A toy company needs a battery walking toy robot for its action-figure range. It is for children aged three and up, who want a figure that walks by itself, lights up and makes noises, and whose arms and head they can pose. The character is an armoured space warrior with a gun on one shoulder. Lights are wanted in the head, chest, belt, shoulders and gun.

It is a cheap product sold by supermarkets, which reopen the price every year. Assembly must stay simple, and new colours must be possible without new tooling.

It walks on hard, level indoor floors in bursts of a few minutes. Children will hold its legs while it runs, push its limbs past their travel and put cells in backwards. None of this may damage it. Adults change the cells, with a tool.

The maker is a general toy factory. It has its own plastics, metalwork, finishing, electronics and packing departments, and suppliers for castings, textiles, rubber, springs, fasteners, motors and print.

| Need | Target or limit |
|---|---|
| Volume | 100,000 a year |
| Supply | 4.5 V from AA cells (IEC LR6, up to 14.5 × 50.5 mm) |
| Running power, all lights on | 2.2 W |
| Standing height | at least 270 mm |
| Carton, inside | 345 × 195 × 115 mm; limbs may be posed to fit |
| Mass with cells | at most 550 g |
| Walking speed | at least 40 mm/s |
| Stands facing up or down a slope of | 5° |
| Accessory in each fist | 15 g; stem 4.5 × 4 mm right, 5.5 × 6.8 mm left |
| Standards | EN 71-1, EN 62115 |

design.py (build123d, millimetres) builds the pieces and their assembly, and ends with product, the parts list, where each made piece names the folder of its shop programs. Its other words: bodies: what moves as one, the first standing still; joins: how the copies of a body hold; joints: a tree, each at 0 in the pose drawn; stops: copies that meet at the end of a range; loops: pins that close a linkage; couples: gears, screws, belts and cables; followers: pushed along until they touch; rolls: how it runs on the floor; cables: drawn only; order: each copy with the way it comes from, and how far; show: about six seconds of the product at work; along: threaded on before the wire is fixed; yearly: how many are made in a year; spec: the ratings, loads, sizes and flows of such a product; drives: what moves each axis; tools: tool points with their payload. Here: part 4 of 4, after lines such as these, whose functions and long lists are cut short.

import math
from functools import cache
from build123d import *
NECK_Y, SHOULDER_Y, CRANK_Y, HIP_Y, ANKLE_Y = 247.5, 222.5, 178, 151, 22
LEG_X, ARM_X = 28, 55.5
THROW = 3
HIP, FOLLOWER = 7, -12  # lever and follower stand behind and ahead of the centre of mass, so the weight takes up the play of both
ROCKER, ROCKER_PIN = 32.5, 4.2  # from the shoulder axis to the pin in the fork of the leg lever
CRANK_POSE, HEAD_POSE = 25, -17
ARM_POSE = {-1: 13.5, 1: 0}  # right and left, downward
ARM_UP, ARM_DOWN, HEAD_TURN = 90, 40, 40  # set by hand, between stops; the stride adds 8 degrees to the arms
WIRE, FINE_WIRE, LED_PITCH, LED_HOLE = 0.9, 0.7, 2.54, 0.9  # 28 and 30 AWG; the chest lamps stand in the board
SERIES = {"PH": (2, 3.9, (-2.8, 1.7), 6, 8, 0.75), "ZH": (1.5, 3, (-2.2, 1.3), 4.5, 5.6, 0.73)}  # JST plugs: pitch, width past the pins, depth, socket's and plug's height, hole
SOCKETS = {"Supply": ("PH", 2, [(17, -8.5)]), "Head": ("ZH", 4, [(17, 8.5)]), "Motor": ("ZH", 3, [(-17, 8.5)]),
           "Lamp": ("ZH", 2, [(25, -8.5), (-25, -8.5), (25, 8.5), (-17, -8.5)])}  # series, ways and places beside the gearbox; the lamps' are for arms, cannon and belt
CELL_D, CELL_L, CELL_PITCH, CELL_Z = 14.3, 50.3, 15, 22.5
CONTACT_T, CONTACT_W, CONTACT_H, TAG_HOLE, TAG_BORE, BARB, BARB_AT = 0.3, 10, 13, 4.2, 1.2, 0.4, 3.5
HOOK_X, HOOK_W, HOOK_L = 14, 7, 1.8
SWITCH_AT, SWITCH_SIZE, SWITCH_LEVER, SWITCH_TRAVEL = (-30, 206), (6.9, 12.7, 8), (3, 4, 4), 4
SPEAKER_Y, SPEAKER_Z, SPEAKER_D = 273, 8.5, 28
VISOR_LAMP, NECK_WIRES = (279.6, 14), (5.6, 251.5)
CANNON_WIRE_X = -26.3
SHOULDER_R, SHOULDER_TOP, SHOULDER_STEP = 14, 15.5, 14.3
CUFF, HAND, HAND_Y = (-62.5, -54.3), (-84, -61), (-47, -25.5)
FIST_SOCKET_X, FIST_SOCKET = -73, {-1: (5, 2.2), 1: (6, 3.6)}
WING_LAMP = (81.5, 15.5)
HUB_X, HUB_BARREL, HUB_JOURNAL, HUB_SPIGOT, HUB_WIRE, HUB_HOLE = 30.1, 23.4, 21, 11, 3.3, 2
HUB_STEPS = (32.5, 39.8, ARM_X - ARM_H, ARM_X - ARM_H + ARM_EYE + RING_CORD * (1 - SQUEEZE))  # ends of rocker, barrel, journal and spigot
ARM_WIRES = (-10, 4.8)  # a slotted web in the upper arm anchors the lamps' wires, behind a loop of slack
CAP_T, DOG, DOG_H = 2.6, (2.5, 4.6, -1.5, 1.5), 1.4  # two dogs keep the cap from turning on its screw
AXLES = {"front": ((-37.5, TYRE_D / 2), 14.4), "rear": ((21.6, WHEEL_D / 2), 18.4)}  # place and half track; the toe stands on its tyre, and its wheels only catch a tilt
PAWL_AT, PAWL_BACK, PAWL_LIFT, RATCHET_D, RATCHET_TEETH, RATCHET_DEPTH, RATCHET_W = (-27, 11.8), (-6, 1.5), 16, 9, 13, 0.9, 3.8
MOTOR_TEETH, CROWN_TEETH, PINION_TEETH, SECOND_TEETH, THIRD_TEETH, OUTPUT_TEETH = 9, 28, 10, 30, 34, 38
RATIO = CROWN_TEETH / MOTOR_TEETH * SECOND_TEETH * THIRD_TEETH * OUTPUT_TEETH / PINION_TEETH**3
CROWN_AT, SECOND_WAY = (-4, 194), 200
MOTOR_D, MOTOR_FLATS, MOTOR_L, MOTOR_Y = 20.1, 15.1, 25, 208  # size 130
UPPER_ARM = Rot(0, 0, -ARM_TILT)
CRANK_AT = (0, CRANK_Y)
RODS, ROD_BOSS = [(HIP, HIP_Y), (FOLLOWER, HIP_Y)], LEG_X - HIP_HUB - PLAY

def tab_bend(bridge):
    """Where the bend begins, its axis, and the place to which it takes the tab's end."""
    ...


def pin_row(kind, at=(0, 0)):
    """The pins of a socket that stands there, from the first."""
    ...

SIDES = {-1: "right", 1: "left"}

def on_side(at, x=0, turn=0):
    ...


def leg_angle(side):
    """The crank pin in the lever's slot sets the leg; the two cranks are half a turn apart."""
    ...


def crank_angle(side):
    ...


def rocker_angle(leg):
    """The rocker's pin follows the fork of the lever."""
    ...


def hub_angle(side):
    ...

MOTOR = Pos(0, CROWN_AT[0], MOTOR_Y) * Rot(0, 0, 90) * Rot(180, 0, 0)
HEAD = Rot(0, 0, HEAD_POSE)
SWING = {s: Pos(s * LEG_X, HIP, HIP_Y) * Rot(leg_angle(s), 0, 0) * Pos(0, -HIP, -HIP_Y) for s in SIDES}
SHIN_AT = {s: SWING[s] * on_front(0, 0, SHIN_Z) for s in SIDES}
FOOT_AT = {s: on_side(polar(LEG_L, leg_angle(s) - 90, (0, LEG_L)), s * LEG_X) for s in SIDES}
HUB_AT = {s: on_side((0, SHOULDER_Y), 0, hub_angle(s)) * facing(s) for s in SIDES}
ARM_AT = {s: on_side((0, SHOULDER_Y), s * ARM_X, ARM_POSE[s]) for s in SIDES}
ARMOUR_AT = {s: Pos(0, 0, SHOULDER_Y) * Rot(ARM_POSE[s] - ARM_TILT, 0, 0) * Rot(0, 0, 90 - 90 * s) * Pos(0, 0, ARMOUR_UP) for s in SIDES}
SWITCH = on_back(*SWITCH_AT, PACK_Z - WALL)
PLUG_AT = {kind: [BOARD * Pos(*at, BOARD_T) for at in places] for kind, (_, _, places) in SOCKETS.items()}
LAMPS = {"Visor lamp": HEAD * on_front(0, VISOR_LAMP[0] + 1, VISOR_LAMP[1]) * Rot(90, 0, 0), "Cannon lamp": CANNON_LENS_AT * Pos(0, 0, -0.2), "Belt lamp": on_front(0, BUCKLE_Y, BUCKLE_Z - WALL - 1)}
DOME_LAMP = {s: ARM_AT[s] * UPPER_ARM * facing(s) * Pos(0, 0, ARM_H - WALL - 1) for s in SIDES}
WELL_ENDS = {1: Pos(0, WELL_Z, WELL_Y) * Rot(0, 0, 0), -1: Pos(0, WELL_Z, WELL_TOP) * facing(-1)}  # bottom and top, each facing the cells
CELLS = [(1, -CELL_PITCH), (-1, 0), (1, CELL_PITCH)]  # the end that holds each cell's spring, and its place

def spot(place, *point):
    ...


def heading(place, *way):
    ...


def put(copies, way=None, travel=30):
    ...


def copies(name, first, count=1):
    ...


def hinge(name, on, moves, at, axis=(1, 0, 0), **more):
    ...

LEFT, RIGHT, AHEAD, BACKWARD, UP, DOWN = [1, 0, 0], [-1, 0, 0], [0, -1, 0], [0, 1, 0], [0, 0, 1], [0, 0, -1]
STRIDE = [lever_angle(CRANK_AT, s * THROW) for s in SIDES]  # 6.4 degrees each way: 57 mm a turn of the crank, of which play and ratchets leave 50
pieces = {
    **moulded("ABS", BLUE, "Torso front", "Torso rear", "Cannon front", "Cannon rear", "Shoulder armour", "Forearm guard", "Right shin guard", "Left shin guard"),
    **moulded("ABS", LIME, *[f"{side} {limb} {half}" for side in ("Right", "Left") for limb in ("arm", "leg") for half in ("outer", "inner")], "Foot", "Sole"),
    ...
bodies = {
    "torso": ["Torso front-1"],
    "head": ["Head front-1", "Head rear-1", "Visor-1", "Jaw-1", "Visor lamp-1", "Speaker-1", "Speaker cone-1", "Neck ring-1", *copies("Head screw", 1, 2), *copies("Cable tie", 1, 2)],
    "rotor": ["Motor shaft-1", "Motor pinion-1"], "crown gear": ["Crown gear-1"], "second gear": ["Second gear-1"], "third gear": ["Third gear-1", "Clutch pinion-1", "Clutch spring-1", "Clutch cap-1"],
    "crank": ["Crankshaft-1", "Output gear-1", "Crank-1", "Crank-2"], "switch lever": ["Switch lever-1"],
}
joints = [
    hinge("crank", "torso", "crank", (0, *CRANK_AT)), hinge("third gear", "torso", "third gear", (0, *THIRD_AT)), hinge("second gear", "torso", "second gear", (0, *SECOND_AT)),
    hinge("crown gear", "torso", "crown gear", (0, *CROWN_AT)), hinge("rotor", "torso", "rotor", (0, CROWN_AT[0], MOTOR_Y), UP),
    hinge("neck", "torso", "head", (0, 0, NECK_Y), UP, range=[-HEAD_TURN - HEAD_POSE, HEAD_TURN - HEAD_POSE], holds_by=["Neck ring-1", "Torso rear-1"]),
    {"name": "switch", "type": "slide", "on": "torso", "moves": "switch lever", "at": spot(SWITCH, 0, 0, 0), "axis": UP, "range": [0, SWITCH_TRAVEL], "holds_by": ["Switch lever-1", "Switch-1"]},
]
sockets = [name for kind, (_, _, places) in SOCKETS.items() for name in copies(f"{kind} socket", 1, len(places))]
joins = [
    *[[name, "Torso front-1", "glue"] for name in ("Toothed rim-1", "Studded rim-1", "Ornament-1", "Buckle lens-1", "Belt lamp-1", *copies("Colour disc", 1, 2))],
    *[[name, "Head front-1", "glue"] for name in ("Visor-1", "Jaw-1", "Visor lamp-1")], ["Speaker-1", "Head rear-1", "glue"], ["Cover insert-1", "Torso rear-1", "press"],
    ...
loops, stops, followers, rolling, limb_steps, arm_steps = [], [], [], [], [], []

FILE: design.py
for n, (s, side) in enumerate(SIDES.items(), 1):
    Side, out, back_in, slip = side.title(), [s, 0, 0], [-s, 0, 0], ARM_POSE[s] - hub_angle(s)
    pins, wheels = copies("Foot pin", 3 * n - 2, 3), copies("Wheel", 4 * n - 3, 4)
    leg_screws, arm_screws, sole_screws = (copies(f"{name} screw", 2 * n - 1, 2) for name in ("Leg", "Arm", "Sole"))
    arm_outer, arm_inner, leg_outer, leg_inner, shin = (f"{Side} {name}-1" for name in ("arm outer", "arm inner", "leg outer", "leg inner", "shin guard"))
    bodies.update({
        f"{side} hub": [f"{name}-{n}" for name in ("Shoulder hub", "Friction ring", "Hub cap", "Hub screw")],
        f"{side} arm": [arm_outer, arm_inner, *arm_screws, f"Cable tie-{n + 2}", *[f"{name}-{n}" for name in ("Shoulder armour", "Wing lamp", "Dome", "Dome lamp", "Forearm guard")]],
        f"{side} leg": [f"Leg lever-{n}", leg_outer, leg_inner, shin, *leg_screws, f"Knee screw-{n}", f"Shin screw-{n}"], f"{side} follower": [f"Follower-{n}"],
        f"{side} foot": [f"Foot-{n}", f"Sole-{n}", *pins, *sole_screws], f"{side} pawl": [f"Pawl-{n}"],
        f"{side} front axle": [f"Front axle-{n}", f"Roller-{n}", f"Tyre-{n}", f"Toe spring-{n}", *wheels[:2]], f"{side} rear axle": [f"Rear axle-{n}", *wheels[2:]],
    })
    joints += [
        hinge(f"{side} hip", "torso", f"{side} leg", (s * LEG_X, *RODS[0]), range=[end - leg_angle(s) for end in STRIDE]),
        hinge(f"{side} follower", "torso", f"{side} follower", (s * LEG_X, *RODS[1]), range=[end - leg_angle(s) for end in STRIDE]),
        hinge(f"{side} ankle", f"{side} leg", f"{side} foot", spot(FOOT_AT[s], HIP, ANKLE_Y, 0), range=[leg_angle(s) - end for end in STRIDE[::-1]]),
        *[hinge(f"{side} {end} axle", f"{side} foot", f"{side} {end} axle", spot(FOOT_AT[s], *at, 0)) for end, (at, _) in AXLES.items()],
        hinge(f"{side} pawl", f"{side} foot", f"{side} pawl", spot(FOOT_AT[s], *PAWL_AT, 0), range=[-PAWL_LIFT, 1]),
        hinge(f"{side} shoulder", "torso", f"{side} hub", (s * HUB_X, 0, SHOULDER_Y), range=[rocker_angle(end) - hub_angle(s) for end in STRIDE[::-1]]),
        hinge(f"{side} arm", f"{side} hub", f"{side} arm", (s * ARM_X, 0, SHOULDER_Y), range=[-ARM_UP - slip, ARM_DOWN - slip], holds_by=[f"Friction ring-{n}", arm_inner]),
    ]
    along = heading(SWING[s], 0, 0, 1)
    loops += [
        {"between": [f"{side} leg", "crank"], "type": "slot", "at": spot(on_side(CRANK_AT, s * LEG_X, crank_angle(s)), 0, THROW, 0), "axis": LEFT, "along": along},
        {"between": [f"{side} leg", f"{side} hub"], "type": "slot", "at": spot(HUB_AT[s], 0, -ROCKER, LEG_X), "axis": LEFT, "along": along},
        {"between": [f"{side} follower", f"{side} foot"], "at": spot(FOOT_AT[s], FOLLOWER, ANKLE_Y, 0), "axis": LEFT},
    ]
    stops += [{"joint": f"{side} arm", "at": end - slip, "between": [arm_inner, f"Shoulder hub-{n}"]} for end in (-ARM_UP, ARM_DOWN)]
    stops.append({"joint": f"{side} pawl", "at": -PAWL_LIFT, "between": [f"Pawl-{n}", f"Foot-{n}"]})
    followers.append({"joint": f"{side} pawl", "between": [f"Pawl-{n}", f"Roller-{n}"], "toward": 1})  # the pawl also keeps its axle from rolling backward
    rolling += [[f"{side} front axle", f"Tyre-{n}"], [f"{side} rear axle", wheels[2]]]
    joins += [
        *[[f"{name}-{n}", arm_outer, "glue"] for name in ("Shoulder armour", "Dome", "Dome lamp", "Forearm guard")], [f"Wing lamp-{n}", f"Shoulder armour-{n}", "glue"],
        [f"Tyre-{n}", f"Roller-{n}", "press"],  # stretched on
        *[[name, f"Front axle-{n}", "press"] for name in (f"Roller-{n}", *wheels[:2])], *[[name, f"Rear axle-{n}", "press"] for name in wheels[2:]],
    ]
    limb_steps += [
        {"group": f"{side} front axle", "steps": [put(f"Front axle-{n}"), put(f"Roller-{n}", LEFT), put(f"Tyre-{n}", RIGHT), put(f"Toe spring-{n}", RIGHT), put(wheels[0], RIGHT), put(wheels[1], LEFT)]},
        {"group": f"{side} rear axle", "steps": [put(f"Rear axle-{n}"), put(wheels[2], RIGHT), put(wheels[3], LEFT)]},
        *[{"group": f"{side} pinned {k}", "steps": [put(f"{name}-{n}"), put(pins[k], LEFT)]} for k, name in enumerate(("Leg lever", "Follower", "Pawl"))],
        {"group": f"{side} leg", "steps": [
            put(f"Sole-{n}"), put(f"@{side} front axle", UP), put(f"@{side} rear axle", UP), put(f"@{side} pinned 2", UP),
            *[{"put": [f"@{side} pinned {k}"], "path": [[0, 0, 3], [30 * v for v in along]]} for k in (1, 0)], put(f"Foot-{n}", along, 200), put(sole_screws, DOWN),
            put(leg_outer, out, 45), put(leg_inner, back_in, 45), put([*leg_screws, f"Knee screw-{n}"], back_in), put(shin, heading(SHIN_AT[s], 0, 0, 1), 45), put(f"Shin screw-{n}", heading(SHIN_AT[s], 0, 0, 1))]},
        {"group": f"{side} outer arm", "steps": [put(arm_outer), put(f"Dome lamp-{n}", back_in), {"put": [f"Cable tie-{n + 2}"], "in_place": "tied"}, put(f"Dome-{n}", out), put(f"Forearm guard-{n}", out)]},
        {"group": f"{side} armour", "steps": [put(f"Shoulder armour-{n}"), put(f"Wing lamp-{n}", heading(ARMOUR_AT[s], 0, 0, -1))]},
        {"group": f"{side} arm", "steps": [
            put(arm_inner), put(f"Shoulder hub-{n}", back_in), put(f"Friction ring-{n}", out), put(f"Hub cap-{n}", out), put(f"Hub screw-{n}", out), put(f"@{side} outer arm", out), put(arm_screws, back_in),
            put(f"@{side} armour", heading(ARMOUR_AT[s], 0, 0, 1), 45)]},
    ]
    arm_steps += [  # the rocker's pin drops into the lever's fork, and the hub swings forward into its bearing
        {"put": [f"@{side} arm"], "turn": {"at": spot(HUB_AT[s], 0, -ROCKER, LEG_X), "axis": LEFT, "angle": -22}, "path": [[8 * v for v in along], [0, 30, 0], [s * 70, 0, 0]]}, put(f"Lamp plug-{n}", BACKWARD)]
stops += [{"joint": "neck", "at": s * HEAD_TURN - HEAD_POSE, "between": ["Head rear-1", "Torso rear-1"]} for s in SIDES] + [{"joint": "switch", "at": at, "between": ["Switch lever-1", "Switch-1"]} for at in (0, SWITCH_TRAVEL)]
FACEWARD, NAPEWARD = heading(HEAD, 0, -1, 0), heading(HEAD, 0, 1, 0)
# Each lead comes with its plug, and its bare ends are threaded and soldered before their shell is closed. Gears, clutch, cranks, slots and the neck ring are greased as they go in
order = [
    {"group": "motor", "steps": [put(["Motor-1", "Motor shaft-1"]), put("Motor pinion-1", DOWN), put("Capacitor-1", UP)]},
    {"group": "crankshaft", "steps": [put("Crankshaft-1"), put("Output gear-1", RIGHT)]},
    *limb_steps,
    {"group": "chassis", "steps": [
        put("Gearbox right-1"), put(copies("Gear pin", 1, 3), LEFT), put("@crankshaft", LEFT, 45), put("Clutch pinion-1", LEFT), put("Third gear-1", LEFT), put("Second gear-1", LEFT),
        put("Clutch spring-1", LEFT), put("Clutch cap-1", LEFT), put("@motor", LEFT), put("Crown gear-1", LEFT),
        put("Gearbox left-1", LEFT), put(copies("Gearbox screw", 1, 3), LEFT), put("Crank-1", RIGHT), put("Crank-2", LEFT), put(["Hip rod-1", "Follower rod-1"], LEFT, 70),
        put("@right leg", RIGHT, 45), put("@left leg", LEFT, 45), *[put(copies(name, first, 2), way) for name in ("Rod washer", "Rod clip") for first, way in ((1, RIGHT), (3, LEFT))]]},
    {"group": "board", "steps": [put("Board-1"), put(sockets, BACKWARD), put(copies("Chest lamp", 1, 2), AHEAD)]},
    {"group": "skull", "steps": [put("Head rear-1"), put(["Speaker-1", "Speaker cone-1"], FACEWARD)]},
    {"group": "head", "steps": [put("Head front-1"), put(["Visor-1", "Jaw-1"], FACEWARD), put("Visor lamp-1", NAPEWARD), {"put": copies("Cable tie", 1, 2), "in_place": "tied"},
                                put("@skull", NAPEWARD), put(copies("Head screw", 1, 2), NAPEWARD), put("Neck ring-1", DOWN)]},
    {"group": "cannon", "steps": [put("Cannon front-1"), put("Cannon lens-1", BACKWARD), put("Cannon lamp-1", BACKWARD), put("Cannon rear-1", BACKWARD)]},
    *[{"group": f"contact {k}", "steps": [put(plate), put(f"Cell spring-{k}", [0, 0, end])]} for k, (plate, (end, _)) in enumerate(zip(("End contact-1", "Bridge contact-2", "Bridge contact-1"), CELLS), 1)],
    {"group": "back", "steps": [put("Torso rear-1"), put("Cover insert-1", BACKWARD), put(["Switch-1", "Switch lever-1"], AHEAD), put("Switch strap-1", AHEAD), put(copies("Strap screw", 1, 2), AHEAD),
                                put("End contact-2", BACKWARD), *[put(f"@contact {k}", BACKWARD) for k in (1, 2, 3)]]},
    put("Torso front-1"), put(copies("Colour disc", 1, 2), AHEAD), put(copies("Chest lens", 1, 2), AHEAD), put(["Toothed rim-1", "Studded rim-1", "Ornament-1", "Buckle lens-1"], AHEAD),
    put("Belt lamp-1", BACKWARD, 45), put("@board", BACKWARD, 45), put(copies("Board screw", 1, 2), BACKWARD, 45), put("Lamp plug-4", BACKWARD),
    put("@chassis", BACKWARD, 130), put(copies("Ear screw", 1, 2), BACKWARD, 45), put("Motor plug-1", BACKWARD), *arm_steps,
    put("@head", BACKWARD, 70), put("Head plug-1", BACKWARD), put("@cannon", BACKWARD, 70), put("Lamp plug-3", BACKWARD),
    put("Supply plug-1", BACKWARD), put("@back", BACKWARD, 60), put(copies("Torso screw", 1, 6), BACKWARD, 45),
    put(copies("Cell", 1, 3), BACKWARD), {"put": ["Battery cover-1"], "path": [[0, 0, -HOOK_L - 0.1], [0, 30, 0]]}, put("Cover screw-1", BACKWARD),
]


def lead(colour, d, *way):
    """A wire through stations (body, point) or (body, point, direction)."""
    points = [Vector(station[1]) for station in way]
    ways = [Vector(s[2]) if len(s) > 2 else (points[k] - points[k - 1]).normalized() + (points[k + 1] - points[k]).normalized() for k, s in enumerate(way)]
    return {"d": d, "finish": f"{colour} plastic", "through": [[s[0], [round(v, 3) for v in p], [round(v, 4) for v in w.normalized()]] for s, p, w in zip(way, points, ways)]}


def plugged(kind, pin, way=BACKWARD, n=0):
    """Where a wire leaves its plug, or going ahead enters it."""
    return "torso", spot(PLUG_AT[kind][n], *pin_row(kind)[pin], SERIES[SOCKETS[kind][0]][4]), way


def from_tag(end):
    return station("torso", WELL_ENDS[end] * Pos(-CELL_PITCH, 0, 0) * tab_bend(False)[2], (0, -TAG_HOLE, 0), (0, 0, -1))


def station(body, place, point, way=None):
    return body, spot(place, *point), *([heading(place, *way)] if way else [])


# Supply: three AA cells, 4.5 V, 0.48 A running with every lamp lit and 0.54 A while the clutch slips. Plus goes through the switch, which is the only stop, and the 2-way PH plug
# to a resettable fuse on the board that holds 0.75 A (0.65 at 40 C) and trips at 1.5 A on a short. Both leads are 125 mm long, so the back lifts clear while they are plugged in.
# Motor: across the fused rail on the 3-way plug, with a diode on the board and 100 nF at its terminals. It takes 0.28 A, and 0.75 A as it starts; the clutch keeps it from stalling.
# Speaker: 8 ohm, on the 4-way plug and through the neck, driven from the voice chip by a BCX56 behind 12 ohm, with 1k from base to emitter: 0.23 A and 0.42 W at the peaks, 0.11 A on average.
# Lamps: 10 to 15 mA each, 0.09 A in all. Visor and belt burn steadily, the chip flashes cannon and chest, and the arms' lamps flash by themselves.
# Each arm's two lamps hang in parallel on one pair through its hub; the board counts them as one
cables = [
    lead("red", WIRE, from_tag(-1), ("torso", (9, 8, 237), RIGHT), ("torso", (-12, 10, 237.5), RIGHT), ("torso", (-20, 11, 228), DOWN), ("torso", (-23, 10.5, 211)),
         station("torso", SWITCH, (0, 0, -11.2), (0, 0, 1))),
    lead("red", WIRE, station("torso", SWITCH, (0, 4.7, -11.2), (0, 0, -1)), ("torso", (-27, 10.5, 206.5)), ("torso", (-21, 10, 194), DOWN), ("torso", (-21, 9, 166), DOWN), ("torso", (-17, 8.5, 162), LEFT),
         ("torso", (-13, 8, 166), UP), ("torso", (-13.5, 8, 203), UP), ("torso", (-16, -6, 217.5), AHEAD), plugged("Supply", 0, AHEAD)),
    lead("black", WIRE, from_tag(1), ("torso", (-15.5, 9.5, 174), DOWN), ("torso", (-15.5, 11, 161), DOWN), ("torso", (-19, 11, 157.5), RIGHT), ("torso", (-22.5, 11, 161), UP), ("torso", (-18, 7.5, 200), UP),
         ("torso", (-18, 7.5, 226), UP), ("torso", (-18, 3.5, 230), AHEAD), ("torso", (-18, -0.5, 226), DOWN), ("torso", (-18, -9, 217.5), AHEAD), plugged("Supply", 1, AHEAD)),
]
for k, t in enumerate(SIDES):
    colour, pin = ("red", "black")[k], t * 1.25
    cables += [
        lead(colour, WIRE, plugged("Motor", 2 - 2 * k), ("torso", (8, CROWN_AT[0] + t * 6.6, 237), RIGHT), station("torso", MOTOR, (t * 6.6, 1, -MOTOR_L - 2.6), (0, -1, 0.3))),
        lead("white", FINE_WIRE, plugged("Head", k), ("torso", (-11 - k, -7 + k, 238)), ("torso", (0, -4.5 + k, 240), LEFT), station("head", HEAD, (NECK_WIRES[0], 0.9 * k - 1.8, NECK_WIRES[1]), UP), station("head", HEAD, (NECK_WIRES[0], 0.9 * k - 1.8, NECK_WIRES[1] + 4), UP),
             station("head", HEAD, (3 + pin, -1, 262)),
             station("head", HEAD, (pin, SPEAKER_Z - 3.7, SPEAKER_Y - 8.9), BACKWARD)),
        lead(colour, FINE_WIRE, plugged("Head", 2 + k), ("torso", (-16 - k, -3 + k, 236)), ("torso", (-6, 1 + k, 241)), station("head", HEAD, (-NECK_WIRES[0], 0.9 * k - 1.8, NECK_WIRES[1]), UP), station("head", HEAD, (-NECK_WIRES[0], 0.9 * k - 1.8, NECK_WIRES[1] + 4), UP),
             station("head", HEAD, (pin - 2, -3, 277)),
             station("head", HEAD, (pin, 0.25 - VISOR_LAMP[1], VISOR_LAMP[0] + 4.5), AHEAD)),
        lead(colour, FINE_WIRE, plugged("Lamp", k, n=2), ("torso", (-24 - k, -6, 232.5), BACKWARD), ("torso", (CANNON_WIRE_X, t * 0.4, 240), UP), ("torso", (CANNON_WIRE_X, t * 0.4, 252), UP), ("torso", (-31 + pin, 3.5, 260.5)),
             station("torso", LAMPS["Cannon lamp"], (pin, 0, -4), (0, 0, 1))),
        lead(colour, FINE_WIRE, plugged("Lamp", k, n=3), ("torso", (17 - k, -12, 213.5), DOWN), ("torso", (13.4, -15.5 - k, 203), DOWN), ("torso", (12.5, -16.8 - k, 196), DOWN), ("torso", (12.5, -19.5 - k, 170), DOWN),
             ("torso", (6 + pin, -20.6, 162.2 - k), RIGHT), station("torso", LAMPS["Belt lamp"], (pin, 0, -4), (0, 0, 1))),
    ]
    for n, (s, side) in enumerate(SIDES.items()):
        hub, arm, upper = f"{side} hub", f"{side} arm", ARM_AT[s] * UPPER_ARM
        cables += [
            lead(colour, FINE_WIRE, plugged("Lamp", k, n=n), ("torso", (s * 22 - t * 0.75, -6, 218), BACKWARD), *[station(hub, HUB_AT[s], (s * t * 0.4, -HUB_WIRE, x), (0, 0, 1)) for x in (HUB_X - 2, HUB_STEPS[3] + CAP_T)],
                 station(hub, HUB_AT[s], (s * t * 0.4, -HUB_WIRE - 2.8, HUB_STEPS[3] + CAP_T + 2.8), (0, -1, 0)),
                 station(arm, upper, (t * 0.4, ARM_WIRES[0] - 3.5, -s * 0.9), (0, -1, 0)), station(arm, upper, (t * 0.4, ARM_WIRES[0] - 6.4, s * 1.95), (0, 0, s)),
                 *[station(arm, upper, (t * 0.4, ARM_WIRES[0] + y, s * ARM_WIRES[1]), (0, 1, 0)) for y in (-3.5, 4)], station(arm, DOME_LAMP[s], (pin * s, -0.25, -3.6), (0, 1, 0))),
            lead(colour, FINE_WIRE, station(arm, DOME_LAMP[s], (pin * s, 0.25, -3.6), (0, 1, 0)), *[station(arm, upper, (8 + t * 0.4, y, 0), (0, 1, 0)) for y in (11, SHOULDER_TOP)],
                 station(arm, ARMOUR_AT[s], (62, s * (7 + t * 0.4), 18.6)), *[station(arm, ARMOUR_AT[s], (x, s * t * 0.7, 19.6), (1, 0, 0)) for x in (76, WING_LAMP[0])]),
        ]

product = {
    "name": "Battery walking toy robot", "yearly": 100000, "pieces": pieces, "bodies": bodies, "joins": joins, "joints": joints, "stops": stops, "loops": loops, "followers": followers,
    "couples": [
        {"follows": "third gear", "drive": "crank", "ratio": -OUTPUT_TEETH / PINION_TEETH, "between": ["Clutch pinion-1", "Output gear-1"]},
        {"follows": "second gear", "drive": "third gear", "ratio": -THIRD_TEETH / PINION_TEETH, "between": ["Second gear-1", "Third gear-1"]},
        {"follows": "crown gear", "drive": "second gear", "ratio": -SECOND_TEETH / PINION_TEETH, "between": ["Crown gear-1", "Second gear-1"]},
        {"follows": "rotor", "drive": "crown gear", "ratio": -CROWN_TEETH / MOTOR_TEETH, "between": ["Motor pinion-1", "Crown gear-1"]},
    ],
    # At 4.5 V the motor gives 0.7 mN m at 7,000 rpm, and the gears pass on 65% of that. The clutch sets the peak: 3.8 N x 6.3 mm x tan(35 + 8.5) x 3.8 x 0.92.
    "drives": [{"joint": "crank", "by": ["Motor-1", "Motor shaft-1"], "rated": round(0.0007 * RATIO * 0.65, 3), "peak": 0.08, "speed": round(7000 * 6 / RATIO)}],
    "tools": [{"on": f"{side.title()} arm outer-1", "at": spot(ARM_AT[s], FIST_SOCKET_X, HAND_Y[1], 0), "payload_kg": 0.015} for s, side in SIDES.items()],
    "rolls": {"along": AHEAD, "wheels": rolling},
    "cables": cables, "order": order,
    "show": [{"move": {"switch": SWITCH_TRAVEL, "neck": -HEAD_POSE}, "seconds": 0.6}, {"light": True, "seconds": 0.3}, {"move": {"crank": 1080, "roll": 150}, "seconds": 3, "steady": True},
             {"move": {"right arm": -70, "left arm": -40, "neck": 50}, "seconds": 1.2}, {"move": {"right arm": 0, "left arm": 0, "neck": 0}, "seconds": 1}],
    "spec": {"size": [174, None, 300], "grams": 410, "volts": 4.5, "watts": 2.2},
}
